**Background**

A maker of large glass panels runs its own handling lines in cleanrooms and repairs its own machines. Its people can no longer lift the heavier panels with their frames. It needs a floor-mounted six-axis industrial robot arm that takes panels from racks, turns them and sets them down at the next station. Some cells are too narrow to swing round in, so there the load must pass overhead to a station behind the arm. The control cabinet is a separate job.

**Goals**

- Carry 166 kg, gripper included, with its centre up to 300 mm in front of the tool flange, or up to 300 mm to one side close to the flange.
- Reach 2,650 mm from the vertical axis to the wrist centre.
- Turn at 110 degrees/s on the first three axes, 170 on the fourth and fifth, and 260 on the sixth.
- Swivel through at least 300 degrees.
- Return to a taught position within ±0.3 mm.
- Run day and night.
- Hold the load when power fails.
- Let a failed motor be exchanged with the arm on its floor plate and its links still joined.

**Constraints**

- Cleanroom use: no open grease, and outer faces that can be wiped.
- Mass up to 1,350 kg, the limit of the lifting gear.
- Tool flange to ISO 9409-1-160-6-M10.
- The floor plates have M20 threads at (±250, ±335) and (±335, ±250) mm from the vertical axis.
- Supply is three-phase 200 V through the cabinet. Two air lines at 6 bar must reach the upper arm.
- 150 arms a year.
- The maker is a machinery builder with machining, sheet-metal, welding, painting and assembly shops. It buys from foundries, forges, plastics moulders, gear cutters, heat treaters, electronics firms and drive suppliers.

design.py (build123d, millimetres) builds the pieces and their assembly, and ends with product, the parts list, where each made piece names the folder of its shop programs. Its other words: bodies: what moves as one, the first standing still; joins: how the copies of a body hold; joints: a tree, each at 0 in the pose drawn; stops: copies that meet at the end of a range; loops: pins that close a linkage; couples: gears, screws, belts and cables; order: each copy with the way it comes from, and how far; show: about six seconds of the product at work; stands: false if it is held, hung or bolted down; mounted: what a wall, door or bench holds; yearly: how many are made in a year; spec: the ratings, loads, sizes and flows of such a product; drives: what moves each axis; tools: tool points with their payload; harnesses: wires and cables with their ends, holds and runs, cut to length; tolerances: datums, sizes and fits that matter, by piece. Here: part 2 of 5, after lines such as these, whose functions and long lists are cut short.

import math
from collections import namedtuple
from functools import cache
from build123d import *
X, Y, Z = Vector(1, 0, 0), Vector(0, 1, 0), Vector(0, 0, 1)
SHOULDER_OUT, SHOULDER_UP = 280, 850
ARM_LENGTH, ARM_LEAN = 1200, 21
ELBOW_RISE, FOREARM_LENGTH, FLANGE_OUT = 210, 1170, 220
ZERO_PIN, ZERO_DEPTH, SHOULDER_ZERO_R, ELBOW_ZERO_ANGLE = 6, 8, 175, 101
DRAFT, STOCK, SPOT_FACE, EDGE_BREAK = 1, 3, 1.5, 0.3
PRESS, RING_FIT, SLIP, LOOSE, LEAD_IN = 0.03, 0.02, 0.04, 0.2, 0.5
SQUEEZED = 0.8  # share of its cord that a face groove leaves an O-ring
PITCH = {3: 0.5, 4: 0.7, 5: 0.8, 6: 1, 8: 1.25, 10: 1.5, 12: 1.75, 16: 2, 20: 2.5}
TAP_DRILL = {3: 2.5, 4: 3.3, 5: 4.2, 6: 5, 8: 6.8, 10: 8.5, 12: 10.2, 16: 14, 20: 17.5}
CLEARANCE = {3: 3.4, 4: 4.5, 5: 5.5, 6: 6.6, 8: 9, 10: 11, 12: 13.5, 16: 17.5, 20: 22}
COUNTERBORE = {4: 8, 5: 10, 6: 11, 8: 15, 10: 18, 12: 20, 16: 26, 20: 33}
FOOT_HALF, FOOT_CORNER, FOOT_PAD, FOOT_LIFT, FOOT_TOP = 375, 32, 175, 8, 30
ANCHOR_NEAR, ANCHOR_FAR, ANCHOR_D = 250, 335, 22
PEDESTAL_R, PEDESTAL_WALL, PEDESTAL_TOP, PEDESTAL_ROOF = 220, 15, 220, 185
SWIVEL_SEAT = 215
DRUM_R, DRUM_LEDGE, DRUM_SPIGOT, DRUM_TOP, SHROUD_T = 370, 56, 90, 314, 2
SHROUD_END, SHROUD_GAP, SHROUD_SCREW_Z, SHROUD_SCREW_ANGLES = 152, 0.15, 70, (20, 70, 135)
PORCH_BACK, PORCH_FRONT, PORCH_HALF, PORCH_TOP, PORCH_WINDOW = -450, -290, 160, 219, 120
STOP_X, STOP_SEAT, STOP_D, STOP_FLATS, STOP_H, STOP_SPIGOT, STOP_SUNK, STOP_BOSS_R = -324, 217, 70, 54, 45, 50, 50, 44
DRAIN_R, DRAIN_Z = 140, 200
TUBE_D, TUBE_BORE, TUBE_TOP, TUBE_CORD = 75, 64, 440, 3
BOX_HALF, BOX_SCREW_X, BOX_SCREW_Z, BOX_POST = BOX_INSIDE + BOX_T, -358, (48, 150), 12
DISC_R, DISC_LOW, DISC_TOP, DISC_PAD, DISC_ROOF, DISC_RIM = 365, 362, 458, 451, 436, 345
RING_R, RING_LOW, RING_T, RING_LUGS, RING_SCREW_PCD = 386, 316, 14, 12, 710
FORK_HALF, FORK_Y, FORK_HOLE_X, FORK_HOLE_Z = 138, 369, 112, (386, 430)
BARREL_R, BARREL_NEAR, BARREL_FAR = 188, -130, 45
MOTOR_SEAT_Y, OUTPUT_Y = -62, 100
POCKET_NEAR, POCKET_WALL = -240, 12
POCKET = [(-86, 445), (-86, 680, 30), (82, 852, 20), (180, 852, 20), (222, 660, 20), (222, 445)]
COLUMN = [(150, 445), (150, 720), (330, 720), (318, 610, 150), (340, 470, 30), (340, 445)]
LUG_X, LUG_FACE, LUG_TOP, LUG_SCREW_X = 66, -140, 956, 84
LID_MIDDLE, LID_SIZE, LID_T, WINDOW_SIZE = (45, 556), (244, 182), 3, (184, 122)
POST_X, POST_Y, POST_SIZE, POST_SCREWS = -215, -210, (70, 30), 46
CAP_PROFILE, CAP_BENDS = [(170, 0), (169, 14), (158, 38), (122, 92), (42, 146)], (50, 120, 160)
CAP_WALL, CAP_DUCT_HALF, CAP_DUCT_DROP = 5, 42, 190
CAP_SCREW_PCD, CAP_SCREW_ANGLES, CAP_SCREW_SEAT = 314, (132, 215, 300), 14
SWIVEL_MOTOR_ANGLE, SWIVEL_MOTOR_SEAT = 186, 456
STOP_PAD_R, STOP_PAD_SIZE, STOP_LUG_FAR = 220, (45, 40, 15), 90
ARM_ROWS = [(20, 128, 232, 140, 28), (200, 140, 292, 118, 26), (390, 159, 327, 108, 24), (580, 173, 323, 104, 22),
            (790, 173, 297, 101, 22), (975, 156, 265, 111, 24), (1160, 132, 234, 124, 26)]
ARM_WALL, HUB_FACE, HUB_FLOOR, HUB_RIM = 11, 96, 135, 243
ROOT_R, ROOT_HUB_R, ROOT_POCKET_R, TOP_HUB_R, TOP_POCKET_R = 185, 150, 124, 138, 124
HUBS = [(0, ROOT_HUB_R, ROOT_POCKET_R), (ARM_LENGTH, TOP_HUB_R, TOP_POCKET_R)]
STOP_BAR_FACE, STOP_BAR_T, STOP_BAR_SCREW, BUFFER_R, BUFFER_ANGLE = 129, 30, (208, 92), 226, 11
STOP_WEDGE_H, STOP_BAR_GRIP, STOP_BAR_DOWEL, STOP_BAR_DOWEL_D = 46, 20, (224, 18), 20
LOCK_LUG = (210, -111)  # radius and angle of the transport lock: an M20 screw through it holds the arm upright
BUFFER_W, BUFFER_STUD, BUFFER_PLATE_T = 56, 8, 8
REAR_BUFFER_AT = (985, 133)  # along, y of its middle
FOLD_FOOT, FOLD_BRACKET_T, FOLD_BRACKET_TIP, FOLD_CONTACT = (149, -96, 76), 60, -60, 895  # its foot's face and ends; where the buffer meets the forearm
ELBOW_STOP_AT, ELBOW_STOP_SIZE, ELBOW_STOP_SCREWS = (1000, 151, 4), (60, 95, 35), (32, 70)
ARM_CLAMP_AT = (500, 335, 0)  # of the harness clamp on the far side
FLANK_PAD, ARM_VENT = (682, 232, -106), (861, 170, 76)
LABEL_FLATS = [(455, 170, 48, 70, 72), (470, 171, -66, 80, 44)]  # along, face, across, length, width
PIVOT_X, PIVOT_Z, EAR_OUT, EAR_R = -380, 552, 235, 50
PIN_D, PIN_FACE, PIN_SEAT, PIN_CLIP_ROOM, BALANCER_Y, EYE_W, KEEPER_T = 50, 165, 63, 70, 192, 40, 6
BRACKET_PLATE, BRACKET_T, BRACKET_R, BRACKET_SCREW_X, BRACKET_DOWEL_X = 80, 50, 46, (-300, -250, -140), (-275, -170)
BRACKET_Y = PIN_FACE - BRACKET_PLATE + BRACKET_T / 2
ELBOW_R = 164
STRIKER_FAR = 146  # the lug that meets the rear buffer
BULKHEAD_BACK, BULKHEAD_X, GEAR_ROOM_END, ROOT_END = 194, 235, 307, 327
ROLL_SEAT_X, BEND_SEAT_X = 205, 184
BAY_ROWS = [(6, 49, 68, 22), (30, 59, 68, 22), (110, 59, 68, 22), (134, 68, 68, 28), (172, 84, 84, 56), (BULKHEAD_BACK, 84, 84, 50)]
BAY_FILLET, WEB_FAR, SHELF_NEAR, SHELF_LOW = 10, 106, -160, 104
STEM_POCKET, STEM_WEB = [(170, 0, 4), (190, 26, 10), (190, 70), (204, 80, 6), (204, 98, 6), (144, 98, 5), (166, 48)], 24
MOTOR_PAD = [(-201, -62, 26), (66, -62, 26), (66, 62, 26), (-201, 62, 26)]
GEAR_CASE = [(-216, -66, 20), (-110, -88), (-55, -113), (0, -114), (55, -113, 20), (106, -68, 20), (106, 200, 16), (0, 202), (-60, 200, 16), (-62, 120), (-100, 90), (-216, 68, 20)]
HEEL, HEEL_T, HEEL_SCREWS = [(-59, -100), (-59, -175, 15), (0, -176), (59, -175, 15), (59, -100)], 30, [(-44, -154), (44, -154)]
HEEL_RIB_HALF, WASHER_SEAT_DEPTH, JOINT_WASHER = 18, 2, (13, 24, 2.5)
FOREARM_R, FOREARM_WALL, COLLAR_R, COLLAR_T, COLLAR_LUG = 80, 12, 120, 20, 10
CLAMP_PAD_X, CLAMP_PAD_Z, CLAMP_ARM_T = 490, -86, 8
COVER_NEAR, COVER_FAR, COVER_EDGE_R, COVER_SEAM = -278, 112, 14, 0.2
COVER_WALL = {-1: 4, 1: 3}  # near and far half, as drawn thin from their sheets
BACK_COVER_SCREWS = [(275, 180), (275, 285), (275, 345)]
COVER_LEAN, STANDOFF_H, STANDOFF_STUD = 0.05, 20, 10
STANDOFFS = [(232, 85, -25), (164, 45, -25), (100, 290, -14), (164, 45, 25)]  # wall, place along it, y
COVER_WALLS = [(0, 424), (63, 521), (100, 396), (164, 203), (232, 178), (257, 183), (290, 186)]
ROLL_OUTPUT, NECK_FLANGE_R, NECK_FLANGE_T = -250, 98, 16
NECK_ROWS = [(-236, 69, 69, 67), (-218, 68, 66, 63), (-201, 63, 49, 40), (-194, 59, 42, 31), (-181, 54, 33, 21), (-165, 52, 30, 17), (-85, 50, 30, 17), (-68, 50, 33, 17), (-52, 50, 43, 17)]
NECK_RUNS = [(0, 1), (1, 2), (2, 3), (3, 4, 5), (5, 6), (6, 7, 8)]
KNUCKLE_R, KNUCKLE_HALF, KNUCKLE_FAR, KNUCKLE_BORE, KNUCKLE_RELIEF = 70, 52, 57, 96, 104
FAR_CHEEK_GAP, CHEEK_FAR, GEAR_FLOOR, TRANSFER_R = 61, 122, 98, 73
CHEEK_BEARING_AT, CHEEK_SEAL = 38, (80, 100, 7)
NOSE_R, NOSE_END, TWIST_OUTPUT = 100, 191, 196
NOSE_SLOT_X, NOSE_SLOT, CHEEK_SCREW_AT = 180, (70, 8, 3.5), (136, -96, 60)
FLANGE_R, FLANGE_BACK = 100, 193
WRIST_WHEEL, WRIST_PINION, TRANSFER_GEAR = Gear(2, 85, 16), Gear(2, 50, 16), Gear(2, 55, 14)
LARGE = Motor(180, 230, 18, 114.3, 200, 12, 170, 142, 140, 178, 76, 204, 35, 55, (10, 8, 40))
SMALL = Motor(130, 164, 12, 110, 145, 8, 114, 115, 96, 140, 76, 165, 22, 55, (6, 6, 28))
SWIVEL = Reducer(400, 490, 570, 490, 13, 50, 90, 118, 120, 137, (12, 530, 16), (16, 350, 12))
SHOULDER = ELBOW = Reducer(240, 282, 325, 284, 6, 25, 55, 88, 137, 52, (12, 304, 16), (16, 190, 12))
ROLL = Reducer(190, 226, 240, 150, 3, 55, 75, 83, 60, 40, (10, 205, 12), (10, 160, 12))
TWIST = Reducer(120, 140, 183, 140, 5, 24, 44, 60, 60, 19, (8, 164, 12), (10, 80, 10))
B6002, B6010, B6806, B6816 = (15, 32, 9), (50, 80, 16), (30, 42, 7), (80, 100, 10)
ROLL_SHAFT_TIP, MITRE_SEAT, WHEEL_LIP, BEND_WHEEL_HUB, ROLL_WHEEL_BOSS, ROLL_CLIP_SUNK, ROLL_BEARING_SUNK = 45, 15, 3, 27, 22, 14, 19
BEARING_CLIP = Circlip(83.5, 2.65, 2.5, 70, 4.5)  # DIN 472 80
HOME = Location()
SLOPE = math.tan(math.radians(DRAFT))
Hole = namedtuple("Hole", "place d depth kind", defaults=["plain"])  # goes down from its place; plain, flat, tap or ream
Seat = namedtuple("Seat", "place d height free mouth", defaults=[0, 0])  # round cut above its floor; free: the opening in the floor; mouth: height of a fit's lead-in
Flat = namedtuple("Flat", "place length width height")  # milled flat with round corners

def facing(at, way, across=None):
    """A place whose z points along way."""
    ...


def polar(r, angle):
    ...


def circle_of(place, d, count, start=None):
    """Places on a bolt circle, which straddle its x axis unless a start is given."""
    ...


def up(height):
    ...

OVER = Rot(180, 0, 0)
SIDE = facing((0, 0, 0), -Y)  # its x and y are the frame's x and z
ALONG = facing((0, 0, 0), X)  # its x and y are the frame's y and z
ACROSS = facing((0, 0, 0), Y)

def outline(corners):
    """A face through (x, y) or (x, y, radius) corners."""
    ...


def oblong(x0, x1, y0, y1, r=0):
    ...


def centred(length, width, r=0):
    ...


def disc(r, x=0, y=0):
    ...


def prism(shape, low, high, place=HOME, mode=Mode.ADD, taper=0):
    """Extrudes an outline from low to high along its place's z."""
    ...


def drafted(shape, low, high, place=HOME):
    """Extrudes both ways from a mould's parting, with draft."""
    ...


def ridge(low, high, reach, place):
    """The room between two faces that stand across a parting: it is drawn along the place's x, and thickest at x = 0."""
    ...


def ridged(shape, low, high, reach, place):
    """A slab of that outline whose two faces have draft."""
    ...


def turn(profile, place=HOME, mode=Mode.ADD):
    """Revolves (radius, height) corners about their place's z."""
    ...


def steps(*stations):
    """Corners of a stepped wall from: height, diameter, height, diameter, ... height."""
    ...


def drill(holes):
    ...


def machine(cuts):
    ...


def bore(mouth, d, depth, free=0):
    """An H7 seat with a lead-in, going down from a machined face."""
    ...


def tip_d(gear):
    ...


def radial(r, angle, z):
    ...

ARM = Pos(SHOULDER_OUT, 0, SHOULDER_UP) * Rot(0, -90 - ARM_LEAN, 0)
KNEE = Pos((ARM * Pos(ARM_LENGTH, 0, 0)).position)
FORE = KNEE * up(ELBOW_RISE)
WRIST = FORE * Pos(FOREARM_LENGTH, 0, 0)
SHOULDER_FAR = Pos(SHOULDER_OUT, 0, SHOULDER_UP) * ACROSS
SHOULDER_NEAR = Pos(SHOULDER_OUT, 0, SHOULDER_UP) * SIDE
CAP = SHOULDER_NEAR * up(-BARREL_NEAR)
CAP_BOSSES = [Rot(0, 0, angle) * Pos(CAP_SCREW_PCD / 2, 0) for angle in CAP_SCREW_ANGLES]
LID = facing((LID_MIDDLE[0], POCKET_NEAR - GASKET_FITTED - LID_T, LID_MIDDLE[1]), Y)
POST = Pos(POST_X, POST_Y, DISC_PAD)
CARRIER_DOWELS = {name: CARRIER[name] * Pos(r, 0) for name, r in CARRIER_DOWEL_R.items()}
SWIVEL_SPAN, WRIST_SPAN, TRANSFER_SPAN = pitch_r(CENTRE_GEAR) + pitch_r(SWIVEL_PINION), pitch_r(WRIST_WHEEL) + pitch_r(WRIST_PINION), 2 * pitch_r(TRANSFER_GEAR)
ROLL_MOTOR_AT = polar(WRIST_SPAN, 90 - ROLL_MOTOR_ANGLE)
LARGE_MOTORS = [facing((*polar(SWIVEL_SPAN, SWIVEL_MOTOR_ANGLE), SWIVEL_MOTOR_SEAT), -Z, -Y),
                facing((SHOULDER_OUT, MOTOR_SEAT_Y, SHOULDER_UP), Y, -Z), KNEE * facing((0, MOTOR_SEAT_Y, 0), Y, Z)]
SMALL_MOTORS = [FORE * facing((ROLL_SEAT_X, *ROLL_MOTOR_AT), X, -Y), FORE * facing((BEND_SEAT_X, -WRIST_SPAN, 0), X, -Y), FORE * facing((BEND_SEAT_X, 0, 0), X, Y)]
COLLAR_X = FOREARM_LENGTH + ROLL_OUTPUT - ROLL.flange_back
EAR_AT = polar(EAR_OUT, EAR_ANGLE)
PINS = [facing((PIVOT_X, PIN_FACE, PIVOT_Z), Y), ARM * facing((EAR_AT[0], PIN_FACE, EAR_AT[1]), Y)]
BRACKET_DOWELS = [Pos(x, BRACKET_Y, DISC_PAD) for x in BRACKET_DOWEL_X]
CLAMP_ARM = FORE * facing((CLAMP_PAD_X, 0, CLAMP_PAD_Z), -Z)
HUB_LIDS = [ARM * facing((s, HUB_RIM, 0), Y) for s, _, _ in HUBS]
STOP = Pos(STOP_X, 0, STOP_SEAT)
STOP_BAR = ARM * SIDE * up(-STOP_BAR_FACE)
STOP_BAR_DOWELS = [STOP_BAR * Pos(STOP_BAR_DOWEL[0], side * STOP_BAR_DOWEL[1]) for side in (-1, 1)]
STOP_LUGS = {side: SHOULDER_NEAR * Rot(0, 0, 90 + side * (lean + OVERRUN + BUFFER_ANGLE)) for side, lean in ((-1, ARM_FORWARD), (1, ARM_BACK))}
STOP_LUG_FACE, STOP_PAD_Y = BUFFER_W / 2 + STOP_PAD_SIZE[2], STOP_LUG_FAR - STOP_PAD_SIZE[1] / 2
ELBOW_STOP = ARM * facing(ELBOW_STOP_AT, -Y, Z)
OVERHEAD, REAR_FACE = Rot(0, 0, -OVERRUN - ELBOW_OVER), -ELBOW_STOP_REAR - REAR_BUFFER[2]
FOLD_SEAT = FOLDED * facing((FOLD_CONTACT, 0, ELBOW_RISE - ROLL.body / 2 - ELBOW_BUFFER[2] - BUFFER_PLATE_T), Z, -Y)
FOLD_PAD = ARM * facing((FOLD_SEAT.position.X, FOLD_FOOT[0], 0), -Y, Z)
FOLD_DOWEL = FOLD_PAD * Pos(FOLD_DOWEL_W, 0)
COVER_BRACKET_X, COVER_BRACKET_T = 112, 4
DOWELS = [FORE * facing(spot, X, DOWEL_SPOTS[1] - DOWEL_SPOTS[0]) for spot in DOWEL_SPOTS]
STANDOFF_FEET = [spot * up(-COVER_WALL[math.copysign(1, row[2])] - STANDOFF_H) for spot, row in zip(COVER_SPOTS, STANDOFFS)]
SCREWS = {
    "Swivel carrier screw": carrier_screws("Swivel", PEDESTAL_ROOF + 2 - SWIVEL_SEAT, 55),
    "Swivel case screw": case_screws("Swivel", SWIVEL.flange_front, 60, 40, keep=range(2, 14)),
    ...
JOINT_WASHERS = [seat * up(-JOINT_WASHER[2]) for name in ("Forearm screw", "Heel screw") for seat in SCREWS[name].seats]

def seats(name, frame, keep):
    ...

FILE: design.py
def passing(name, frame=HOME, keep=slice(None), sunk=0):
    """Clearance holes for a set of screws in the piece at frame; sunk: the depth of their counterbores."""
    d, _, grip, _ = SCREWS[name]
    counterbores = [Hole(p * up(sunk), COUNTERBORE[d], sunk, "flat") for p in seats(name, frame, keep) if sunk]
    return counterbores + [Hole(p * up(0.5), CLEARANCE[d], grip + 1.5) for p in seats(name, frame, keep)]


def tapped(name, frame=HOME, keep=slice(None), wall=0):
    """Tapped holes for a set of screws in the piece at frame; wall: its thickness, where they go through it."""
    d, length, grip, _ = SCREWS[name]
    return [Hole(p * up(-grip), d, max(length - grip, wall + 1) + 2 * PITCH[d], "tap") for p in seats(name, frame, keep)]


def stud_hole(seat):
    return Hole(seat, 8, BUFFER_STUD + 3, "tap")


def dowel_seat(place, d=16):
    """The hole that a dowel is pressed into for half its length."""
    return Hole(place, d, d, "ream")


def dowel_hole(place, d=16):
    """The hole that slips over that dowel."""
    return Hole(place * OVER, d + 0.02, d + 2, "ream")


# Zeroing holes, with their depth. With the lower arm upright, the forearm level and the other axes as drawn, one gauge pin passes through both holes of the swivel
# and of the shoulder, and a gauge with two pins enters the pair that lies side by side across each of the other joints
UPRIGHT = SHOULDER_NEAR * Rot(0, 0, 90)
ZERO_HOLES = {
    "Base": [(Pos(-305, -62, PORCH_TOP), ZERO_DEPTH)],
    "Turret": [(Pos(-305, -62, DISC_TOP), DISC_TOP - DISC_ROOF + 1), (UPRIGHT * Pos(*polar(SHOULDER_ZERO_R, -140), -BARREL_FAR) * OVER, ZERO_DEPTH)],
    "Lower arm": [(ARM * SIDE * Pos(*polar(SHOULDER_ZERO_R, -140), -HUB_FACE), 40), (ARM * SIDE * Pos(ARM_LENGTH, 0) * radial(TOP_HUB_R, ELBOW_ZERO_ANGLE, -112), ZERO_DEPTH)],
    "Elbow housing": [(KNEE * SIDE * radial(ELBOW_R, 90 + ELBOW_ZERO_ANGLE, -25), ZERO_DEPTH)],
    "Forearm": [(FORE * ALONG * radial(COLLAR_R + COLLAR_LUG, -90, COLLAR_X - COLLAR_T / 2), ZERO_DEPTH)],
    "Wrist housing": [(WRIST * ALONG * radial(NECK_FLANGE_R, -90, ROLL_OUTPUT + NECK_FLANGE_T / 2), ZERO_DEPTH), (WRIST * Pos(0, 22, KNUCKLE_R), ZERO_DEPTH)],
    "Tilting body": [(WRIST * Pos(0, 76, TRANSFER_R), ZERO_DEPTH), (WRIST * Pos(NOSE_SLOT_X, 0, NOSE_R), ZERO_DEPTH)],
    "Tool flange": [(WRIST * Pos(FLANGE_BACK + 12, 0, FLANGE_R), ZERO_DEPTH)],
}


def datum_holes(name, frame, *carriers):
    """A link's zeroing holes, and those for the dowels of its carriers."""
    own = frame.inverse()
    return [Hole(own * place, ZERO_PIN, depth, "ream") for place, depth in ZERO_HOLES[name]] + [dowel_hole(own * CARRIER_DOWELS[carrier], 8) for carrier in carriers]


# Plugged M10 holes, with the depth of their wall. They fill and drain the grease rooms, but for the first four of the tilting body,
# which only hold it on the machine; the swivel drains through its carrier and the base
PORT_SINK = 6
PORTS = {
    "Lower arm": [(ARM * facing((s, HUB_FLOOR - PORT_SINK, 0), Y), HUB_FLOOR - OUTPUT_Y - 2 * PORT_SINK) for s in (0, ARM_LENGTH)],
    "Elbow housing": [(KNEE * SIDE * radial(ELBOW_R + 4, 235, 20), 24)],
    "Forearm": [(FORE * facing((ROOT_END + 4, y, z), X), 26) for y, z in ((-WRIST_SPAN, 0), (45, 140))],
    "Tilting body": [*((WRIST * facing((TRANSFER_SPAN / 2, GEAR_FLOOR + 2, z), Y), 45) for z in (-42, 42)),
                     *((WRIST * facing((TWIST_OUTPUT - TWIST.length - 3, 0, z), X), 49) for z in (-40, 40)),
                     *((WRIST * facing((TRANSFER_SPAN / 2, GEAR_FLOOR + 11, side * (TRANSFER_R + 6)), Z * side), 19) for side in (-1, 1)),
                     *((WRIST * facing((88, -20, side * 48), Z * side - X), 32) for side in (-1, 1))],
    "Wrist housing": [(WRIST * SIDE * radial(KNUCKLE_R + 4, angle, 0), 26) for angle in (-90, 90)],
    "Turret": [*((Pos(x, y, DISC_TOP), DISC_TOP - DISC_ROOF) for x, y in ((-40, 100), (-130, -165))), (SHOULDER_NEAR * radial(BARREL_R + 5, -60, 17), 21)],
    "Base": [(radial(PEDESTAL_R + 6, -90, DRAIN_Z), 18)],
}


def ports(name, frame):
    return [Hole(frame.inverse() * place, 10, wall + 2 * PITCH[10], "tap") for place, wall in PORTS[name]]


# ---------------------------------------------------------------- castings
# Each has its outside and its cores as cast, then its machined faces and its holes.


def machined(outside, cores, cuts, holes):
    with BuildPart() as piece:
        add(outside)
        for core in cores:
            add(core, mode=Mode.SUBTRACT)
        machine(cuts)
        drill(holes)
    return piece.part


@cache
def base_outside():
    h, c = FOOT_HALF, FOOT_HALF - FOOT_CORNER
    with BuildPart() as base:
        plate = [(-c, -h), (c, -h), (h, -c), (h, c), (c, h), (-c, h), (-h, c), (-h, -c)]
        prism([(*p, 15) for p in plate], FOOT_LIFT, FOOT_TOP, taper=2 * DRAFT)
        for corner in circle_of(HOME, 0, 4, 0):
            prism([(h - FOOT_PAD, h - 60), (h - 60, h - FOOT_PAD), (h, h - FOOT_PAD), (h, c, 15), (c, h, 15), (h - FOOT_PAD, h)], FOOT_LIFT, -STOCK, corner, taper=2 * DRAFT)
        turn([(0, FOOT_TOP - 1), (PEDESTAL_R + 20, FOOT_TOP - 1), (PEDESTAL_R + 8, FOOT_TOP + 10, 10), (PEDESTAL_R, PEDESTAL_TOP + STOCK), (0, PEDESTAL_TOP + STOCK)])
        turn([(DRUM_R - 18, FOOT_TOP - 1), (DRUM_R + 4, FOOT_TOP - 1), (DRUM_R + 3, DRUM_LEDGE), (DRUM_R, DRUM_LEDGE), (DRUM_R - 0.6, DRUM_SPIGOT), (DRUM_R - 15, DRUM_SPIGOT, 4)])
        for angle in SHROUD_SCREW_ANGLES:
            for side in (-1, 1):
                prism(disc(14, *polar(DRUM_R, side * angle)), FOOT_TOP - 1, DRUM_LEDGE - 1, taper=2 * DRAFT)
        for angle in (0, 45, 90, 130, -130, -90, -45):  # ribs
            prism(oblong(PEDESTAL_R - 5, DRUM_R - 10, -7, 7), FOOT_TOP - 1, DRUM_SPIGOT - 8, Rot(0, 0, angle), taper=2 * DRAFT)
        prism(oblong(PORCH_FRONT - 10, 20 - PEDESTAL_R, -76, 76), FOOT_TOP - 1, 135, taper=DRAFT)  # cable tunnel
        prism(oblong(PORCH_BACK, PORCH_FRONT - 30, -PORCH_HALF, PORCH_HALF, 5), FOOT_LIFT, PORCH_TOP)  # a core forms its square sides
        prism(oblong(PORCH_FRONT - 46, PORCH_FRONT, -BOX_HALF - 3, BOX_HALF + 3, 10), FOOT_TOP - 1, PORCH_TOP, taper=DRAFT)
        prism(disc(STOP_BOSS_R, STOP_X), 130, PORCH_TOP, taper=DRAFT)
    return base.part


@cache
def base_cores():
    r = PEDESTAL_R - PEDESTAL_WALL
    with BuildPart() as core:
        turn([(0, -40), (r + 6, -40), (r + 8, FOOT_LIFT), (r, PEDESTAL_ROOF, 15), (150, PEDESTAL_ROOF), (140, PEDESTAL_ROOF + 12), (70, PEDESTAL_ROOF + 12), (60, PEDESTAL_ROOF),
              (TUBE_D / 2 - STOCK, PEDESTAL_ROOF), (TUBE_D / 2 - STOCK - 1, PEDESTAL_TOP + 30), (0, PEDESTAL_TOP + 30)])
        prism(oblong(-60, 60, FOOT_TOP + 2, 122, 15), PORCH_FRONT - 30, -100, ALONG)
        prism(oblong(-PORCH_HALF + 14, PORCH_HALF - 14, FOOT_TOP - 8, PORCH_TOP - 22, 15), PORCH_BACK + 22, PORCH_FRONT - 15, ALONG)
        prism(oblong(-PORCH_WINDOW, PORCH_WINDOW, FOOT_TOP + 2, PORCH_TOP - 40, 15), PORCH_BACK - 20, PORCH_BACK + 30, ALONG)
        prism(disc(STOP_BOSS_R, STOP_X), STOP_SEAT - STOP_SUNK - 2, PORCH_TOP, mode=Mode.SUBTRACT)
        prism(oblong(-14, 14, -DRAIN_R - 20, 16 - DRAIN_R, 8), PEDESTAL_ROOF + 1, SWIVEL_SEAT, mode=Mode.SUBTRACT)  # wall under the drain
    return [core.part]


def base_cuts():
    pads = [Flat(corner * Pos(FOOT_HALF - FOOT_PAD / 2, FOOT_HALF - FOOT_PAD / 2) * OVER, FOOT_PAD + 8, FOOT_PAD + 8, STOCK) for corner in circle_of(HOME, 0, 4, 0)]
    groove = SWIVEL_SEAT - SQUEEZED * TUBE_CORD
    return [*pads, Seat(up(PEDESTAL_TOP), 2 * PEDESTAL_R + 6, STOCK, 60), bore(up(PEDESTAL_TOP), SWIVEL.carrier + LOOSE, PEDESTAL_TOP - SWIVEL_SEAT, 60),
            Seat(up(groove), TUBE_D + 2 * TUBE_CORD + 2, SWIVEL_SEAT - groove, 60), bore(up(groove), TUBE_D, groove - PEDESTAL_ROOF + 1, 60),
            Seat(STOP, STOP_D + 4, STOCK), bore(STOP, STOP_SPIGOT, STOP_SUNK + 3)]


def base_clamp_holes():
    """They hold the base on the machine, and later drain the drum"""
    return [Hole(place, 8.5, FOOT_TOP) for place in circle_of(up(FOOT_TOP), 560, 4, 60)]


def base_holes():
    pattern = [(ANCHOR_NEAR, ANCHOR_FAR, ANCHOR_D, "plain"), (ANCHOR_FAR, ANCHOR_NEAR, ANCHOR_D, "plain"), (ANCHOR_FAR, ANCHOR_FAR, 20, "tap"),
               (ANCHOR_FAR, 292, 20, "plain"), (292, 315, 10, "tap"), (215, 353, 10, "tap"), (353, 215, 10, "tap")]
    feet = [Hole(Pos(i * x, j * y, FOOT_TOP), d, FOOT_TOP + 6, kind) for x, y, d, kind in pattern for i in (-1, 1) for j in (-1, 1)]
    walls = {"Shroud screw": 18, "Box screw": 14, "Tie bar screw": 0, "Earth screw": 0, "Tube screw": 0}
    drain = [Hole(Pos(0, -DRAIN_R, SWIVEL_SEAT), 7, SWIVEL_SEAT - DRAIN_Z), Hole(radial(PEDESTAL_R + 1, -90, DRAIN_Z), TAP_DRILL[10], PEDESTAL_R - DRAIN_R + 5), *ports("Base", HOME)]
    return feet + drain + datum_holes("Base", HOME, "Swivel") + passing("Swivel carrier screw", sunk=6) + [hole for name, wall in walls.items() for hole in tapped(name, wall=wall)]


@cache
def make_base():
    return machined(base_outside(), base_cores(), base_cuts(), base_clamp_holes() + base_holes())


@cache
def turret_disc():
    seat = SWIVEL_SEAT + SWIVEL.flange_back
    with BuildPart() as table:
        turn([(0, DISC_LOW - 20), (DISC_R, DISC_LOW - 20), (DISC_R, DISC_TOP - 10), (DISC_R - 14, DISC_TOP + 4), (0, DISC_TOP + 4)])
        drafted(oblong(-FORK_HALF - 6, FORK_HALF + 6, DISC_LOW - 20, DISC_TOP + 20), -FORK_Y - STOCK, FORK_Y + STOCK, SIDE)
        fall = 400 * SLOPE
        prism([(-400, DISC_LOW - STOCK), (400, DISC_LOW - STOCK), (400, DISC_TOP - fall), (0, DISC_TOP), (-400, DISC_TOP - fall)], -400, 400, ALONG, Mode.INTERSECT)
        for side in (-1, 1):
            prism(centred(160, 66, 8), 0, -9, facing((0, side * (FORK_Y + STOCK), sum(FORK_HOLE_Z) / 2), Y * side), Mode.SUBTRACT, 10)
        prism(disc(SWIVEL.flange / 2), seat - STOCK, DISC_LOW)
    return table.part


def pocket_bevel(inset):
    prism([(-36, -1), (1, -1), (1, 30)], POCKET[0][1], 800, Pos(POCKET[-1][0] - inset, POCKET_NEAR + inset), Mode.SUBTRACT)


@cache
def turret_pocket():
    with BuildPart() as pocket:
        drafted(POCKET, -BARREL_FAR, -POCKET_NEAR, SIDE)
        fillet([e for e in pocket.faces().sort_by(Axis.Y)[0].edges() if e.center().Z > DISC_TOP], 4)
        pocket_bevel(0)
    return pocket.part


@cache
def turret_column():
    with BuildPart() as column:
        drafted(COLUMN, 4 - BARREL_FAR, -BARREL_NEAR - 5, SIDE)
        sides = column.faces().sort_by(Axis.Y)
        fillet([e for side in (sides[0], sides[-1]) for e in side.edges() if e.center().X > SHOULDER_OUT], 12)
    return column.part


@cache
def turret_outside():
    motor = LARGE_MOTORS[0].position
    with BuildPart() as turret:
        add(turret_disc())
        add(turret_pocket())
        add(turret_column())
        prism(oblong(236, 286, 475, 605, 12), -BARREL_NEAR - 5, -BARREL_NEAR - 17, SIDE, Mode.SUBTRACT, 15)
        near, far = STOCK - BARREL_NEAR, -BARREL_FAR - STOCK
        turn([(0, far), (BARREL_R - 1, far), (BARREL_R, 0), (BARREL_R - 1, 48), (BARREL_R - 9, 58), (CAP_PROFILE[0][0] + 4, near), (0, near)], SHOULDER_NEAR)
        drafted([(LUG_X - 2, 830), (LUG_X + 60, 830), (LUG_X + 60, 920), (LUG_X + 40, 920), (LUG_X + 40, LUG_TOP + 5, 6), (LUG_X - 2, LUG_TOP + 5, 6)], -BARREL_FAR + 6, STOCK - LUG_FACE, SIDE)
        face, tip = STOP_LUG_FACE - STOP_PAD_Y * SLOPE, STOP_PAD_R + STOP_PAD_SIZE[0] / 2 + 2
        root, horn = [(160, face + 2), (205, face + 2), (185, 100), (135, 100)], [(BARREL_R + 2, face), (tip, face), (tip - 6, 75, 10), (200, 104, 8), (165, 104)]
        for side, lug in STOP_LUGS.items():
            for shape, far, near in ((root, BARREL_FAR - 2, 18), (horn, STOP_LUG_FAR, 20)):
                drafted([(u, side * v, *r) for u, v, *r in shape], -far, near, lug)
        drafted(oblong(motor.X - 90, motor.X + 90, DISC_ROOF + 5, SWIVEL_MOTOR_SEAT + 5), -motor.Y - 90, -motor.Y + 90, SIDE)
    return turret.part


@cache
def turret_cores():
    seat, r = SWIVEL_SEAT + SWIVEL.flange_back, SWIVEL.pilot / 2 - STOCK
    with BuildPart() as under:  # gear chamber and the hollow round it, bevelled into the roof
        turn([(0, seat - 20), (r, seat - 20), (r, seat + 38), (r + 2, seat + 44), (r + 2, DISC_ROOF - 7), (r - 5, DISC_ROOF), (74, DISC_ROOF), (67, DISC_ROOF - 6), (64, 402), (0, 402)])
        turn([(SWIVEL.flange / 2 + 1, seat - 20), (DISC_RIM, seat - 20), (DISC_RIM, DISC_LOW + 25), (DISC_RIM + 7, DISC_LOW + 35), (DISC_RIM + 7, DISC_ROOF - 7), (DISC_RIM, DISC_ROOF),
              (r + 22, DISC_ROOF), (r + 15, DISC_ROOF - 7), (r + 15, seat + 52), (SWIVEL.flange / 2 + 1, seat + 38)])
        for seat_of in SCREWS["Bracket screw"].seats + BRACKET_DOWELS + SCREWS["Clamp screw"].seats[:2]:
            prism(disc(21, seat_of.position.X, seat_of.position.Y), DISC_ROOF + 1, DISC_ROOF - 28, mode=Mode.SUBTRACT, taper=5)
        prism(oblong(SWIVEL.pilot / 2, SWIVEL.pilot / 2 + 26, -50, 50), DISC_LOW, DISC_ROOF + 1, Rot(0, 0, SWIVEL_MOTOR_ANGLE), Mode.SUBTRACT)
        prism(disc(LARGE.pilot / 2 - STOCK), -STOCK - 2, 32, LARGE_MOTORS[0])
        prism(disc(TUBE_D / 2 + 3), 390, DISC_ROOF + 8)
        prism(disc(TUBE_BORE / 2), DISC_ROOF, DISC_TOP + 30)
    with BuildPart() as pocket:  # the wiring pocket, with its two windows and its cable way
        prism([(-70, 456, 8), (-70, 674, 20), (78, 826, 4), (100, 826, 4), (128, 735, 40), (206, 668, 20), (206, 456, 8)], POCKET_WALL - BARREL_FAR, -POCKET_NEAR - POCKET_WALL, SIDE)
        prism([(180, 458), (180, 650), (292, 650, 10), (292, 600), (318, 458, 10)], POCKET_WALL + 5 - BARREL_FAR, -BARREL_NEAR - 30, SIDE)
        prism(disc(BARREL_R + 3), -BARREL_FAR, -POCKET_NEAR, SHOULDER_NEAR, Mode.SUBTRACT)
        pocket_bevel(8)
        prism(centred(*WINDOW_SIZE, 12), -40, 30, LID)
        prism(oblong(-66, 200, DISC_TOP + 1, 646, 8), -BARREL_FAR - 40, -20, SIDE)
        prism(disc(26, -20, 0), 660, 790)
    with BuildPart() as barrel:  # reducer and motor rooms
        turn([(0, BARREL_NEAR - 40), *steps(BARREL_NEAR - 40, 290, -100, 326, MOTOR_SEAT_Y - STOCK, LARGE.pilot - 2 * STOCK, -40, 344, 6, SHOULDER.pilot - 2 * STOCK, BARREL_FAR + 40),
              (0, BARREL_FAR + 40)], SHOULDER_FAR)
    return [under.part, pocket.part, barrel.part]


def turret_cuts():
    seat = up(SWIVEL_SEAT + SWIVEL.flange_back) * OVER
    far, motor, swivel_motor = SHOULDER_FAR * up(BARREL_FAR), LARGE_MOTORS[1] * OVER, LARGE_MOTORS[0] * OVER
    return [
        Seat(seat, SWIVEL.flange + 6, STOCK, SWIVEL.pilot - 12), Seat(up(DISC_LOW) * OVER, 2 * RING_R + 30, STOCK, 2 * DISC_RIM - 6),
        bore(seat, SWIVEL.pilot, SWIVEL.back - SWIVEL.flange_back + 2, SWIVEL.pilot - 12), Seat(up(405) * OVER, 136, STOCK, 76), bore(up(405) * OVER, 95, 10, 76),
        Flat(Pos(-225, BRACKET_Y, DISC_PAD), 270, BRACKET_T + 10, 6), Flat(POST, POST_SIZE[0] + 10, POST_SIZE[1] + 10, 5), Flat(Pos(LUG_SCREW_X - 2, -45, LUG_TOP), 44, 200, 5),
        Flat(swivel_motor, LARGE.square + 10, LARGE.square + 10, 5), bore(swivel_motor, LARGE.pilot, SWIVEL_MOTOR_SEAT - DISC_ROOF + 1, 104),
        Seat(far, 2 * BARREL_R + 4, STOCK, SHOULDER.pilot - 12), bore(far, SHOULDER.pilot, SHOULDER.back - SHOULDER.flange_back + 2, SHOULDER.pilot - 12),
        Flat(facing((LUG_SCREW_X + 16, LUG_FACE, 912), -Y), 90, 110, STOCK),
        Seat(motor, LARGE.corner + 4, STOCK, 104), bore(motor, LARGE.pilot, 23, 104),
        *(Flat(facing((0, side * FORK_Y, sum(FORK_HOLE_Z) / 2 - 2), Y * side), 2 * FORK_HALF + 12, 106, STOCK) for side in (-1, 1))]


def turret_cap_face():
    return Seat(CAP, 2 * CAP_PROFILE[0][0] + 9, STOCK, 284)


@cache
def cap_room():
    """The room beside the pocket through which the shoulder cap goes on."""
    with BuildPart() as room:
        turn([(0, STOCK), (CAP_PROFILE[0][0] + 5, STOCK), (CAP_PROFILE[0][0] + 8, 120), (0, 120)], CAP)
    return room.part


def turret_clamp_holes():
    return tapped("Lid screw", wall=POCKET_WALL) + [Hole(Pos(*polar(322, angle), DISC_TOP), 10, 27, "tap") for angle in (-28, 28, 118, 205)]


def turret_holes():
    forks = [Hole(facing((i * FORK_HOLE_X, j * FORK_Y, z), Y * j), 20, 18, "tap") for i in (-1, 1) for j in (-1, 1) for z in FORK_HOLE_Z]
    spare = [Hole(facing((x, POCKET_NEAR, z), -Y), d, 17, "tap") for x, z, d in ((15, 765, 12), (15, 706, 12), (-33, 706, 12), (91, 835, 8))]
    lug = UPRIGHT * Pos(*polar(*LOCK_LUG))
    lock = [Hole(lug * up(20), 20, 25, "tap"), Hole(lug * up(-STOP_LUG_FAR) * OVER, 20, 32, "tap")]  # the near thread parks the screw that locks the arm by the far one
    sets = ("Swivel case screw", "Dog screw", "Ring screw", "Bracket screw", "Rear cover screw", "Post screw", "Cap screw", "Lead clamp screw", "Shoulder case screw", "Stop bolt", "Tie mount screw", "Back plate screw")
    return (forks + spare + lock + [hole for name in sets for hole in tapped(name)] + tapped("Large motor screw", keep=slice(8), wall=22) + tapped("Clamp screw", keep=slice(2))
            + [dowel_seat(place) for place in BRACKET_DOWELS] + ports("Turret", HOME) + datum_holes("Turret", HOME))

@cache
def make_turret():
    return machined(turret_outside(), [cap_room(), *turret_cores()], [*turret_cuts(), turret_cap_face()], turret_clamp_holes() + turret_holes())


@cache
def top_ring_outside():
    low = RING_LOW - DISC_LOW
    with BuildPart() as ring:
        turn([(DISC_RIM, -RING_T), (DRUM_R + 3, -RING_T, 4), (DRUM_R + 5, low), (RING_R - 1, low, 2), (RING_R, -RING_T), (RING_R - 2, 3 - RING_T), (DISC_R + 3, -2), (DISC_R + 2, STOCK),
              (DISC_RIM + 0.5, STOCK)])
        for lug in circle_of(up(-RING_T), 2 * RING_R, RING_LUGS, 0):
            prism(oblong(-8, 6, -11, 11, 5), 0, low + RING_T, lug, taper=2 * DRAFT)
        for hole in top_ring_clamp_holes():
            prism(oblong(-10, 16, -11, 11, 6), -RING_T, -5, hole.place, taper=3 * DRAFT)
    return ring.part


def top_ring_cuts():
    return [Seat(HOME, 2 * DISC_R + 10, STOCK, 2 * DISC_RIM - 4)]


def top_ring_clamp_holes():
    return [Hole(place, 6.6, RING_T + 1) for place in circle_of(HOME, 2 * DISC_RIM - 22, 6, 15)]


def top_ring_holes():
    return passing("Ring screw", up(DISC_LOW), sunk=SPOT_FACE)


@cache
def make_top_ring():
    return machined(top_ring_outside(), [], top_ring_cuts(), top_ring_clamp_holes() + top_ring_holes())


@cache
def shoulder_cap_outside():
    top, h = CAP_PROFILE[-1][1], CAP_DUCT_HALF + 3
    with BuildPart() as cap:
        turn([(0, -STOCK), (CAP_PROFILE[0][0], -STOCK), *((r, z, bend) for (r, z), bend in zip(CAP_PROFILE[1:4], CAP_BENDS)), (CAP_PROFILE[4][0] - 6, top - 2), (0, top - 2)])
        prism([(-h, -CAP_DUCT_DROP - 3, 6), (h, -CAP_DUCT_DROP - 3, 6), (h, h, h), (-h, h, h)], -STOCK, top, taper=DRAFT)
        fillet(cap.faces().sort_by(Axis.Z)[-1].edges(), 3)
        for boss in CAP_BOSSES:
            prism(oblong(-6, 30, -6, 6, 6), CAP_SCREW_SEAT + SPOT_FACE, 70, boss, Mode.SUBTRACT, -DRAFT)
    return cap.part


@cache
def shoulder_cap_cores():
    top, w, h, r = CAP_PROFILE[-1][1], CAP_WALL, CAP_DUCT_HALF + 3, CAP_PROFILE[0][0] - CAP_WALL
    with BuildPart() as core:
        turn([(0, -30), (r - 1, -30), (r, -STOCK), *((r - w, z - 2, bend - w) for (r, z), bend in zip(CAP_PROFILE[1:4], CAP_BENDS)), (CAP_PROFILE[4][0] - 8, top - 2 - w), (0, top - 2 - w)])
        prism(oblong(w - h, h - w, -CAP_DUCT_DROP - 20, 0), -STOCK, top - w - 1, taper=DRAFT)
        for boss in CAP_BOSSES:
            prism(oblong(-13, 30, -13, 13, 12), -31, 80, boss, Mode.SUBTRACT)
    return [core.part]


def shoulder_cap_cuts():
    return [Seat(OVER, 2 * CAP_PROFILE[0][0] + 6, STOCK, CAP_SCREW_PCD - 30), Flat(Pos(0, -CAP_DUCT_DROP + 14) * OVER, 2 * CAP_DUCT_HALF + 20, 50, STOCK)]


def shoulder_cap_holes():
    return passing("Cap screw", CAP, sunk=SPOT_FACE)


@cache
def make_shoulder_cap():
    return machined(shoulder_cap_outside(), shoulder_cap_cores(), shoulder_cap_cuts(), shoulder_cap_holes())


def arm_loft(wall=0):
    """The lower arm's beam, or the room in it: rounded sections whose broad faces are crowned for draft."""
    sections = []
    for s, near, far, half, r in ARM_ROWS:
        near, far, half, r, crown = near + wall, far - wall, half - wall, r - wall, 2
        corners = [(near, 0), (near + crown, -half, r), (far - crown, -half, r), (far, 0), (far - crown, half, r), (near + crown, half, r)]
        sections.append((ALONG * up(s) * outline(corners)).outer_wire())
    return Solid.make_loft(sections)


@cache
def lower_arm_outside():
    hub = facing((0, 0, 0), Y, Z)  # its x and y are the arm's z and x
    top = hub * Pos(0, ARM_LENGTH)
    rim = HUB_RIM + STOCK + 5
    with BuildPart() as arm:
        add(arm_loft())
        turn([(0, HUB_FACE - 10), (ROOT_R, HUB_FACE - 10), (ROOT_R, 122, 8), (ROOT_HUB_R + 4, 150, 30), (ROOT_HUB_R, rim, 4), (0, rim + 14)], hub)
        turn([(0, HUB_FACE - 10), (TOP_HUB_R, HUB_FACE - 10), (TOP_HUB_R, rim, 4), (0, rim + 14)], top)
        along, out = EAR_AT
        ear = [(0, along - EAR_R - 25), (out + EAR_R, along - EAR_R + 3, EAR_R - 6), (out + EAR_R, along + EAR_R - 6, EAR_R - 6), (100, along + EAR_R + 50), (0, along + EAR_R + 52)]
        add(ridged(ear, HUB_FACE - 6, PIN_FACE + 2, 280, hub))  # the balancer's ear
        along, out = polar(*LOCK_LUG)
        add(ridged([(-120, along - 32), (out - 28, along - 28, 26), (out - 28, along + 28, 26), (-120, along + 32)], HUB_FACE - 6, 132, 280, hub))
        add(ridged([(-112, 186, 5), (0, 184), (112, 186, 5), (112, 226, 5), (60, 262, 10), (0, 264), (-60, 262, 10), (-112, 226, 5)], STOP_BAR_FACE - 2, 176, 120, hub))
        s, half, (y, front, rear) = FOLD_SEAT.position.X, FOLD_BRACKET_T / 2 + 3, FOLD_FOOT
        add(ridged([(front - 4, 255), (rear + 4, 255), (rear + 4, s + half, 6), (0, s + half + 2), (front - 4, s + half, 6)], y - 2, y + 28, 105, hub))
        for (s, y, _), half, low, high in ((ELBOW_STOP_AT, ELBOW_STOP_SIZE[1] / 2 + 4, -2, 14), (ARM_CLAMP_AT, 26, -14, 2)):
            add(ridged([(-44, s - half, 6), (0, s - half - 1), (44, s - half, 6), (44, s + half, 6), (0, s + half + 1), (-44, s + half, 6)], y + low, y + high, 100, hub))
        s, y, w = FLANK_PAD
        prism(centred(34, 60, 6), w + 10, w, Pos(s, y), taper=10)
        fall = 275 * SLOPE
        prism([(HUB_FACE - 1, -275), (HUB_FACE - 1 - fall, 0), (HUB_FACE - 1, 275), (50, 275), (50, -275)], -300, ARM_LENGTH + 200, ALONG, Mode.SUBTRACT)
    return arm.part


def arm_hub_pockets():
    for s, hub, r in HUBS:
        turn([(0, HUB_FLOOR + STOCK), (r - 2, HUB_FLOOR + STOCK, 6), (r, HUB_RIM + STOCK), (hub + 5, HUB_RIM + STOCK), (hub + 7, 320), (0, 320)], Pos(s, 0, 0) * ACROSS)


@cache
def lower_arm_cores():
    with BuildPart() as core:  # the hollow opens into both hub pockets, which lids close
        add(arm_loft(ARM_WALL))
        for seat in seats("Stop bar screw", ARM, slice(None)):
            prism(disc(19), 0, -58, seat, Mode.SUBTRACT)
        prism(oblong(FOLD_FOOT[1] + 8, FOLD_FOOT[2] - 4, -20, 20, 18), 0, -44, ARM.inverse() * FOLD_PAD, Mode.SUBTRACT)
        prism(centred(40, 76, 18), 0, -36, ARM.inverse() * STOP_BAR * Pos(STOP_BAR_DOWEL[0], 0), Mode.SUBTRACT)
        prism(centred(ELBOW_STOP_SIZE[0], ELBOW_STOP_SIZE[1] + 4, 14), 0, -34, ARM.inverse() * ELBOW_STOP, Mode.SUBTRACT)
        for s, hub, _ in HUBS:
            prism(disc(hub + 6 + ARM_WALL, s), HUB_RIM - ARM_WALL, 320, ACROSS, Mode.SUBTRACT)
        prism([(380, 150), (410, 182), (520, 182), (530, 150)], -110, 110, mode=Mode.SUBTRACT)  # wall behind the label flats
        arm_hub_pockets()
    return [core.part]


def lower_arm_cuts():
    to_arm, face, rough = ARM.inverse(), SIDE * up(-HUB_FACE), 7
    pin = to_arm * PINS[1]
    cuts = [Seat(face, 2 * ROOT_R + 6, rough, 16), Seat(face * Pos(ARM_LENGTH, 0), 2 * TOP_HUB_R + 6, rough, 16),
            Flat(face * Pos(EAR_AT[0], EAR_AT[1] - 50), 190, 220, rough), Flat(face * Pos(*polar(*LOCK_LUG)), 100, 110, rough)]
    for s, reducer in ((0, SHOULDER), (ARM_LENGTH, ELBOW)):
        cuts += [bore(face * Pos(s, 0), reducer.carrier, OUTPUT_Y - HUB_FACE, 16), Seat(facing((s, HUB_FLOOR, 0), Y), reducer.carrier_bolts[1] + 28, STOCK, 16)]
    cuts += [Seat(pin, 72, 5), bore(pin, PIN_D, 2), Seat(pin * up(-PIN_SEAT) * OVER, PIN_CLIP_ROOM, PIN_FACE - PIN_SEAT - HUB_FACE), Seat(pin * up(-1) * OVER, PIN_D, PIN_SEAT)]
    cuts += [Flat(to_arm * STOP_BAR * Pos(ROOT_R + 44, 0), 86, 244, 5), Flat(to_arm * ELBOW_STOP * Pos(26, 0), 140, ELBOW_STOP_SIZE[1] + 14, 8)]
    cuts += [Seat(to_arm * lid, 2 * hub + 4, STOCK, 2 * pocket - 6) for lid, (_, hub, pocket) in zip(HUB_LIDS, HUBS)]
    cuts += [Flat(to_arm * FOLD_PAD * Pos(sum(FOLD_FOOT[1:]) / 2, -5), 200, FOLD_BRACKET_T + 14, 5), Seat(facing(ARM_VENT, -Y), 26, STOCK)]
    cuts += [Flat(facing((s, y, w), -Y), length, width, 10) for s, y, w, length, width in LABEL_FLATS]
    return cuts + [Flat(facing(ARM_CLAMP_AT, Y), 62, 96, 5)]


def lower_arm_clamp_holes():
    sinks = [Hole(facing((s, y + way.Y * 12, 0), way), 18, PORT_SINK + 12) for s in (0, ARM_LENGTH) for y, way in ((HUB_FLOOR, Y), (OUTPUT_Y, -Y))]
    return sinks + ports("Lower arm", ARM)


def lower_arm_holes():
    return (passing("Shoulder carrier screw", ARM) + passing("Elbow carrier screw", ARM) + tapped("Stop bar screw", ARM) + tapped("Fold bracket screw", ARM)
            + tapped("Clamp screw", ARM, slice(4, 6), wall=20) + tapped("Root clamp arm screw", ARM) + tapped("Elbow stop screw", ARM) + tapped("Hub lid screw", ARM, wall=ARM_WALL) + tapped("Vent screw", ARM, wall=ARM_WALL)
            + [Hole(SIDE * Pos(*polar(*LOCK_LUG), -HUB_FACE), CLEARANCE[20], 45), dowel_seat(ARM.inverse() * ELBOW_STOP), dowel_seat(ARM.inverse() * FOLD_DOWEL)]
            + [dowel_seat(ARM.inverse() * place, STOP_BAR_DOWEL_D) for place in STOP_BAR_DOWELS] + datum_holes("Lower arm", ARM, "Shoulder", "Elbow"))


@cache
def make_lower_arm():
    return machined(lower_arm_outside(), lower_arm_cores(), lower_arm_cuts(), lower_arm_clamp_holes() + lower_arm_holes())


def standoff_pad(angle, along, y):
    """A pad from the parting to one of the elbow cover's stand-offs; its draft is the lean of the cover's wall."""
    side = math.copysign(1, y)
    top = dict(COVER_WALLS)[angle] - (COVER_WALL[side] + STANDOFF_H) * math.hypot(1, COVER_LEAN)
    prism(oblong(along - 12, along + 12, top - 45, top, 3), 0, -y - 12 * side, SIDE * Rot(0, 0, angle - 90), taper=math.degrees(math.atan(COVER_LEAN)))


def striker_outline():
    """The lug that meets the rear buffer, as it lies in the parting."""
    face = [(OVERHEAD * Pos(r, REAR_FACE + REAR_BUFFER_AT[1] * SLOPE)).position for r in (257, 180)]
    return [*((p.X, p.Y, 4) for p in face), (face[1].X + 4, SHELF_LOW + 2, 8), (face[1].X + 36, SHELF_LOW + 2, 8), (BULKHEAD_X - 3, face[0].Y, 8)]


@cache
def elbow_housing_outside():
    """A deep stem carries the bulkhead from the barrel; a web on the far side and a shelf on the near side brace it."""
    bulkhead, front, near, low = up(ELBOW_RISE) * ALONG, BULKHEAD_X - 2, STOCK - MOTOR_SEAT_Y, SHELF_LOW - ELBOW_RISE
    heel, floor = ELBOW_RISE + HEEL[2][1], ELBOW_RISE - BAY_ROWS[2][1]
    with BuildPart() as housing:
        drafted([(94, SHELF_LOW), (front, SHELF_LOW), (front, 272), (BEND_SEAT_X - 4, 272, 10), (146, floor + 36, 70), (94, floor + 16, 6)], -WEB_FAR, 20, SIDE)
        turn([(0, BARREL_FAR - 3), (ELBOW_R + 3, BARREL_FAR - 3, 8), (ELBOW_R + 8, STRIKER_FAR), (0, STRIKER_FAR)], ACROSS, Mode.SUBTRACT)
        turn([(0, -near), (ELBOW_R - 2, -near), (ELBOW_R, 0), (ELBOW_R - 1, BARREL_FAR + STOCK), (0, BARREL_FAR + STOCK)], ACROSS)
        drafted([(40, 0), (40, floor + 8), (100, floor + 24), (front, floor + 24), (front, heel - 6, 6), (116, -110)], 3 - BARREL_FAR, near, SIDE)
        add(ridged(GEAR_CASE, ROLL_SEAT_X - 2, BULKHEAD_X + 2, 220, bulkhead))
        add(ridged(HEEL, BULKHEAD_BACK - 3, BULKHEAD_X + 2, 220, bulkhead))
        add(ridged([(-215, -68, 20), (SHELF_NEAR - 10, low, 20), (0, low - 4), (WEB_FAR, low - 2, 6), (WEB_FAR, 64), (0, 66), (-215, 62, 22)], BULKHEAD_BACK - 1, BULKHEAD_X + 2, 220, bulkhead))
        prism(MOTOR_PAD, BEND_SEAT_X - STOCK, BULKHEAD_BACK, bulkhead)
        add(ridged([(0, 90), (near, 90), (-SHELF_NEAR, BEND_SEAT_X - 8), (-SHELF_NEAR, front), (0, front)], SHELF_LOW + 4, floor - 12, 220, Rot(0, 0, -90)))
        drafted(striker_outline(), -STRIKER_FAR, 20, SIDE)
        for side in (-1, 1):
            prism(STEM_POCKET, side * STEM_WEB / 2, side * (near + 2), SIDE, Mode.SUBTRACT, -2 * DRAFT)
        for row in STANDOFFS:
            standoff_pad(*row)
    return housing.part


@cache
def elbow_housing_cores():
    bulkhead, r = up(ELBOW_RISE) * ALONG, ELBOW.pilot / 2 - STOCK
    with BuildPart() as barrel:
        turn([(0, MOTOR_SEAT_Y - 40), *steps(MOTOR_SEAT_Y - 40, LARGE.pilot - 2 * STOCK, -40), (r + 7, -40, 10), (r + 7, -2, 10), (r, 5), (r, BARREL_FAR + 40), (0, BARREL_FAR + 40)], ACROSS)
    with BuildPart() as bay:
        loft([bulkhead * up(x) * outline([(-250, -floor), (far, -floor, r), (far, 100), (-250, 100)]) for x, floor, far, r in BAY_ROWS], ruled=True)
        fillet(bay.faces().sort_by(Axis.X)[-1].edges().sort_by(Axis.Z)[0], BAY_FILLET)
        prism(MOTOR_PAD, BEND_SEAT_X - STOCK, BULKHEAD_BACK, bulkhead, Mode.SUBTRACT)
    return [barrel.part, bay.part]


@cache
def elbow_housing_pilots():
    with BuildPart() as pilots:
        for place in SMALL_MOTORS:
            prism(disc(SMALL.pilot / 2 - STOCK), -10, 60, KNEE.inverse() * place)
    return pilots.part


def elbow_housing_cuts():
    far, motor, face = ACROSS * up(BARREL_FAR), SIDE * up(-MOTOR_SEAT_Y), up(ELBOW_RISE) * ALONG * up(BULKHEAD_X)
    cuts = [Seat(far, 2 * ELBOW_R + 4, STOCK, ELBOW.pilot - 12), bore(far, ELBOW.pilot, ELBOW.back - ELBOW.flange_back + 2, ELBOW.pilot - 12),
            Seat(motor, LARGE.corner + 4, STOCK, 104), Flat(motor * Pos(COVER_BRACKET_X + 18, 64), 52, 72, STOCK), bore(motor, LARGE.pilot, 23, 104),
            Flat(face * Pos(-37, 2), 372, 414, 6)]
    for place in SMALL_MOTORS:
        seat = KNEE.inverse() * place
        depth = BULKHEAD_X - seat.position.X
        cuts.append(bore(seat * up(depth), SMALL.pilot, depth + 7, SMALL.pilot - 10))
    return cuts


def elbow_housing_back_faces():
    """The seats of the bend and twist motors, faced through their pilots."""
    return [Seat(KNEE.inverse() * place * OVER, SMALL.corner + 2, 8, SMALL.pilot - 2) for place in SMALL_MOTORS[1:]]


def elbow_housing_roll_face():
    """The roll motor's seat is oblong, and leaves 11 mm of wall to the twist motor's bore."""
    return Flat(KNEE.inverse() * SMALL_MOTORS[0] * OVER, SMALL.square + 30, SMALL.square + 2, ROLL_SEAT_X - BEND_SEAT_X + 6)


def elbow_housing_roll_holes():
    return tapped("Small motor screw", KNEE, slice(4), 20)


def elbow_housing_clamp_holes():
    """They hold it on the machine for the roll motor's seat."""
    return [Hole(facing((BULKHEAD_X, y, ELBOW_RISE + z), X), 8.5, BULKHEAD_X - BULKHEAD_BACK + 4) for y, z in ((-72, 86), (-186, -74))]


def elbow_housing_holes():
    dowels = [Hole(KNEE.inverse() * place, 8, 12, "ream") for place in DOWELS]
    joint = tapped("Forearm screw", KNEE, slice(7)) + tapped("Forearm screw", KNEE, slice(7, 10), 37) + tapped("Heel screw", KNEE)
    return (dowels + elbow_housing_clamp_holes() + ports("Elbow housing", KNEE) + datum_holes("Elbow housing", KNEE) + joint + tapped("Elbow case screw", KNEE) + tapped("Cover bracket screw", KNEE) + tapped("Large motor screw", KNEE, slice(8, 12), 22)
            + tapped("Small motor screw", KNEE, slice(4, 12), 20) + [Hole(KNEE.inverse() * foot, 6, STANDOFF_STUD + 2, "tap") for foot in STANDOFF_FEET])


@cache
def make_elbow_housing():
    return machined(elbow_housing_outside(), [*elbow_housing_cores(), elbow_housing_pilots()], [*elbow_housing_cuts(), *elbow_housing_back_faces(), elbow_housing_roll_face()], elbow_housing_holes() + elbow_housing_roll_holes())


@cache
def forearm_outside():
    r, back = FOREARM_R, COLLAR_X - COLLAR_T
    with BuildPart() as forearm:
        turn([(0, ROOT_END - 5), (r + 7, ROOT_END - 5), (r + 7, ROOT_END + 8), (r, ROOT_END + 60, 40), (r, back - 50), (r + 2, back - 48), (r + 2, back - 44), (r, back - 42),
              (r, back - 16, 10), (r + 12, back - 4), (COLLAR_R, back - 2, 4), (COLLAR_R, COLLAR_X + STOCK), (0, COLLAR_X + STOCK)], ALONG)
        for shape, front in ((GEAR_CASE, ROOT_END), (HEEL, BULKHEAD_X + HEEL_T)):  # a core forms their square fronts
            prism(shape, BULKHEAD_X, front, ALONG)
            add(ridged(shape, BULKHEAD_X - 2, BULKHEAD_X + 2, 220, ALONG))
        toe, sole = BULKHEAD_X + HEEL_T, HEEL[2][1]
        prism([(toe - 2, sole + 20), (toe, sole + 20), (ROOT_END, sole + 60), (ROOT_END, -100), (toe - 2, -100)], -HEEL_RIB_HALF, HEEL_RIB_HALF, SIDE)  # the heel's rib
        prism([(toe - 2, -130), (toe, -130), (toe, -113, 16), (toe + 17, -113), (toe + 17, -100), (toe - 2, -100)], -55, 55, SIDE)  # and its root fillet
        for x, z in BACK_COVER_SCREWS:
            prism(disc(12, x, z - ELBOW_RISE), -100, COVER_WALL[1] - COVER_FAR, SIDE, taper=5)
        drafted(oblong(CLAMP_PAD_X - 36, CLAMP_PAD_X + 36, CLAMP_PAD_Z - 24 * SLOPE - 0.05, 10 - r, 4), -24, 24, SIDE)
        for x in (650, 770):
            drafted(oblong(x - 12, x + 12, r - 10, r + 7, 4), -26, 26, SIDE)
        drafted(oblong(back + 1, COLLAR_X - 1, -COLLAR_R - COLLAR_LUG, 6 - COLLAR_R, 3), -14, 14, SIDE)
    return forearm.part


@cache
def forearm_cores():
    r = FOREARM_R - FOREARM_WALL
    with BuildPart() as core:
        turn([(0, BULKHEAD_X - 50), (tip_d(WRIST_WHEEL) / 2 + 5, BULKHEAD_X - 50), (tip_d(WRIST_WHEEL) / 2 + 4, GEAR_ROOM_END), (35, GEAR_ROOM_END), (35, ROOT_END + 23),
              (r, ROOT_END + 23, 10), (r, COLLAR_X + 60), (0, COLLAR_X + 60)], ALONG)
        for y, z in (ROLL_MOTOR_AT, (-WRIST_SPAN, 0)):
            prism(disc(tip_d(WRIST_PINION) / 2 + 5, y, z), BULKHEAD_X - 50, GEAR_ROOM_END, ALONG)
    return [core.part]


def forearm_cuts():
    back, front = ALONG * up(BULKHEAD_X), ALONG * up(COLLAR_X)
    return [Flat(back * Pos(-55, 13) * OVER, 336, 392, 6), bore(ALONG * up(GEAR_ROOM_END) * OVER, B6010[1] - RING_FIT, ROLL_BEARING_SUNK + B6010[2], 66),
            Seat(front, 2 * COLLAR_R + 6, STOCK, 130), bore(front, ROLL.pilot, ROLL.back - ROLL.flange_back + 2, 130), Flat(FORE.inverse() * CLAMP_ARM, 84, 60, 1)]


def forearm_collar_face():
    """The seat of the roll reducer's screws."""
    return Seat(ALONG * up(COLLAR_X - COLLAR_T) * OVER, 2 * (COLLAR_R + COLLAR_LUG) + 3, 6, 2 * FOREARM_R + 26)


def forearm_groove():
    """For the circlip behind the roll shaft's bearing."""
    return Seat(ALONG * up(GEAR_ROOM_END + ROLL_BEARING_SUNK) * OVER, BEARING_CLIP.groove, BEARING_CLIP.width, B6010[1] - 2)


def forearm_washer_seats():
    """The collar overhangs them, so each is milled from the nearest edge with the side of the cutter"""
    seats = []
    for k, washer in enumerate(JOINT_WASHERS):
        at = (FORE.inverse() * washer).position
        way = Z * math.copysign(1, at.Z) if k else Y
        seats.append(Flat(facing(at + X * 12 - way * 13, way, X.cross(way)), 48, 24, 66))
    return seats


def forearm_clamp_holes():
    """The ports and a thread in the heel hold it on the machine; that thread later jacks it off its dowels."""
    return ports("Forearm", FORE) + [Hole(facing((BULKHEAD_X + HEEL_T, 0, HEEL[2][1] + 12), X), 10, HEEL_T + 10, "tap")]


def forearm_holes():
    dowels = [Hole(FORE.inverse() * place * OVER, 8.02, 14, "ream") for place in DOWELS]
    spare = [Hole(Pos(x, y, FOREARM_R + 7), 6, 10, "tap") for x in (650, 770) for y in (-15, 15)]
    return (dowels + spare + datum_holes("Forearm", FORE) + passing("Forearm screw", FORE) + passing("Heel screw", FORE) + passing("Roll case screw", FORE)
            + tapped("Name plate screw", FORE, wall=FOREARM_WALL) + tapped("Clamp arm screw", FORE, wall=18) + tapped("Back cover screw", FORE, slice(3)) + tapped("Clamp screw", FORE, slice(8, 10), 20))


@cache
def make_forearm():
    return machined(forearm_outside(), forearm_cores(), [*forearm_cuts(), *forearm_washer_seats(), forearm_collar_face(), forearm_groove()], forearm_clamp_holes() + forearm_holes())


def neck_section(x, w, h, r):
    narrow = w - 1.5 * h * SLOPE
    return ALONG * up(x) * outline([(w, 0), (narrow, h, r), (-narrow, h, r), (-w, 0), (-narrow, -h, r), (narrow, -h, r)])


@cache
def wrist_housing_outside():
    front = ROLL_OUTPUT + NECK_FLANGE_T
    with BuildPart() as housing:
        turn([(0, ROLL_OUTPUT - 8), (NECK_FLANGE_R, ROLL_OUTPUT - 8), (NECK_FLANGE_R, front + 8), (0, front + 8)], ALONG)
        add(ridge(ROLL_OUTPUT - 2, front + 2, NECK_FLANGE_R + 5, facing((0, 0, 0), X, Z)), mode=Mode.INTERSECT)
        for run in NECK_RUNS:
            loft([neck_section(*NECK_ROWS[k]) for k in run])
        add(ridged(disc(KNUCKLE_R), -KNUCKLE_HALF - 2, KNUCKLE_FAR + 2, KNUCKLE_R + 5, facing((0, 0, 0), Y, Z)))
    return housing.part


@cache
def wrist_housing_cores():
    with BuildPart() as core:
        prism(disc(KNUCKLE_BORE / 2 - STOCK), -KNUCKLE_HALF - 35, KNUCKLE_FAR + 35, ACROSS)
        turn([(0, -26), (KNUCKLE_RELIEF / 2 - 8, -26), (KNUCKLE_RELIEF / 2, -18, 6), (KNUCKLE_RELIEF / 2, 18, 6), (KNUCKLE_RELIEF / 2 - 8, 26), (0, 26)], ACROSS)  # room for the bend mitre
        turn([(0, ROLL_OUTPUT - 45), *steps(ROLL_OUTPUT - 45, 72, NECK_ROWS[1][0]), (16, NECK_ROWS[3][0]), (16, 0), (0, 0)], ALONG)
    return [core.part]


def wrist_housing_cuts():
    near, far, back = SIDE * up(KNUCKLE_HALF), ACROSS * up(KNUCKLE_FAR), ALONG * up(ROLL_OUTPUT) * OVER
    free = KNUCKLE_BORE - 3 * STOCK
    return [Seat(near, 2 * KNUCKLE_R + 6, 4, free), bore(near, KNUCKLE_BORE, KNUCKLE_HALF + 1, free),
            Seat(far, 2 * KNUCKLE_R + 6, 4, free), bore(far, B6816[1] - RING_FIT, KNUCKLE_FAR - CHEEK_BEARING_AT, free), Seat(ACROSS, KNUCKLE_BORE, CHEEK_BEARING_AT, free),
            Seat(back, 2 * NECK_FLANGE_R + 6, 4), bore(back, 80, 6, 64)]


def wrist_housing_flange_face():
    """The seat of the roll carrier's screws."""
    return Seat(ALONG * up(ROLL_OUTPUT + NECK_FLANGE_T), 2 * NECK_FLANGE_R + 2, 6, 2 * NECK_ROWS[0][1] + 3)
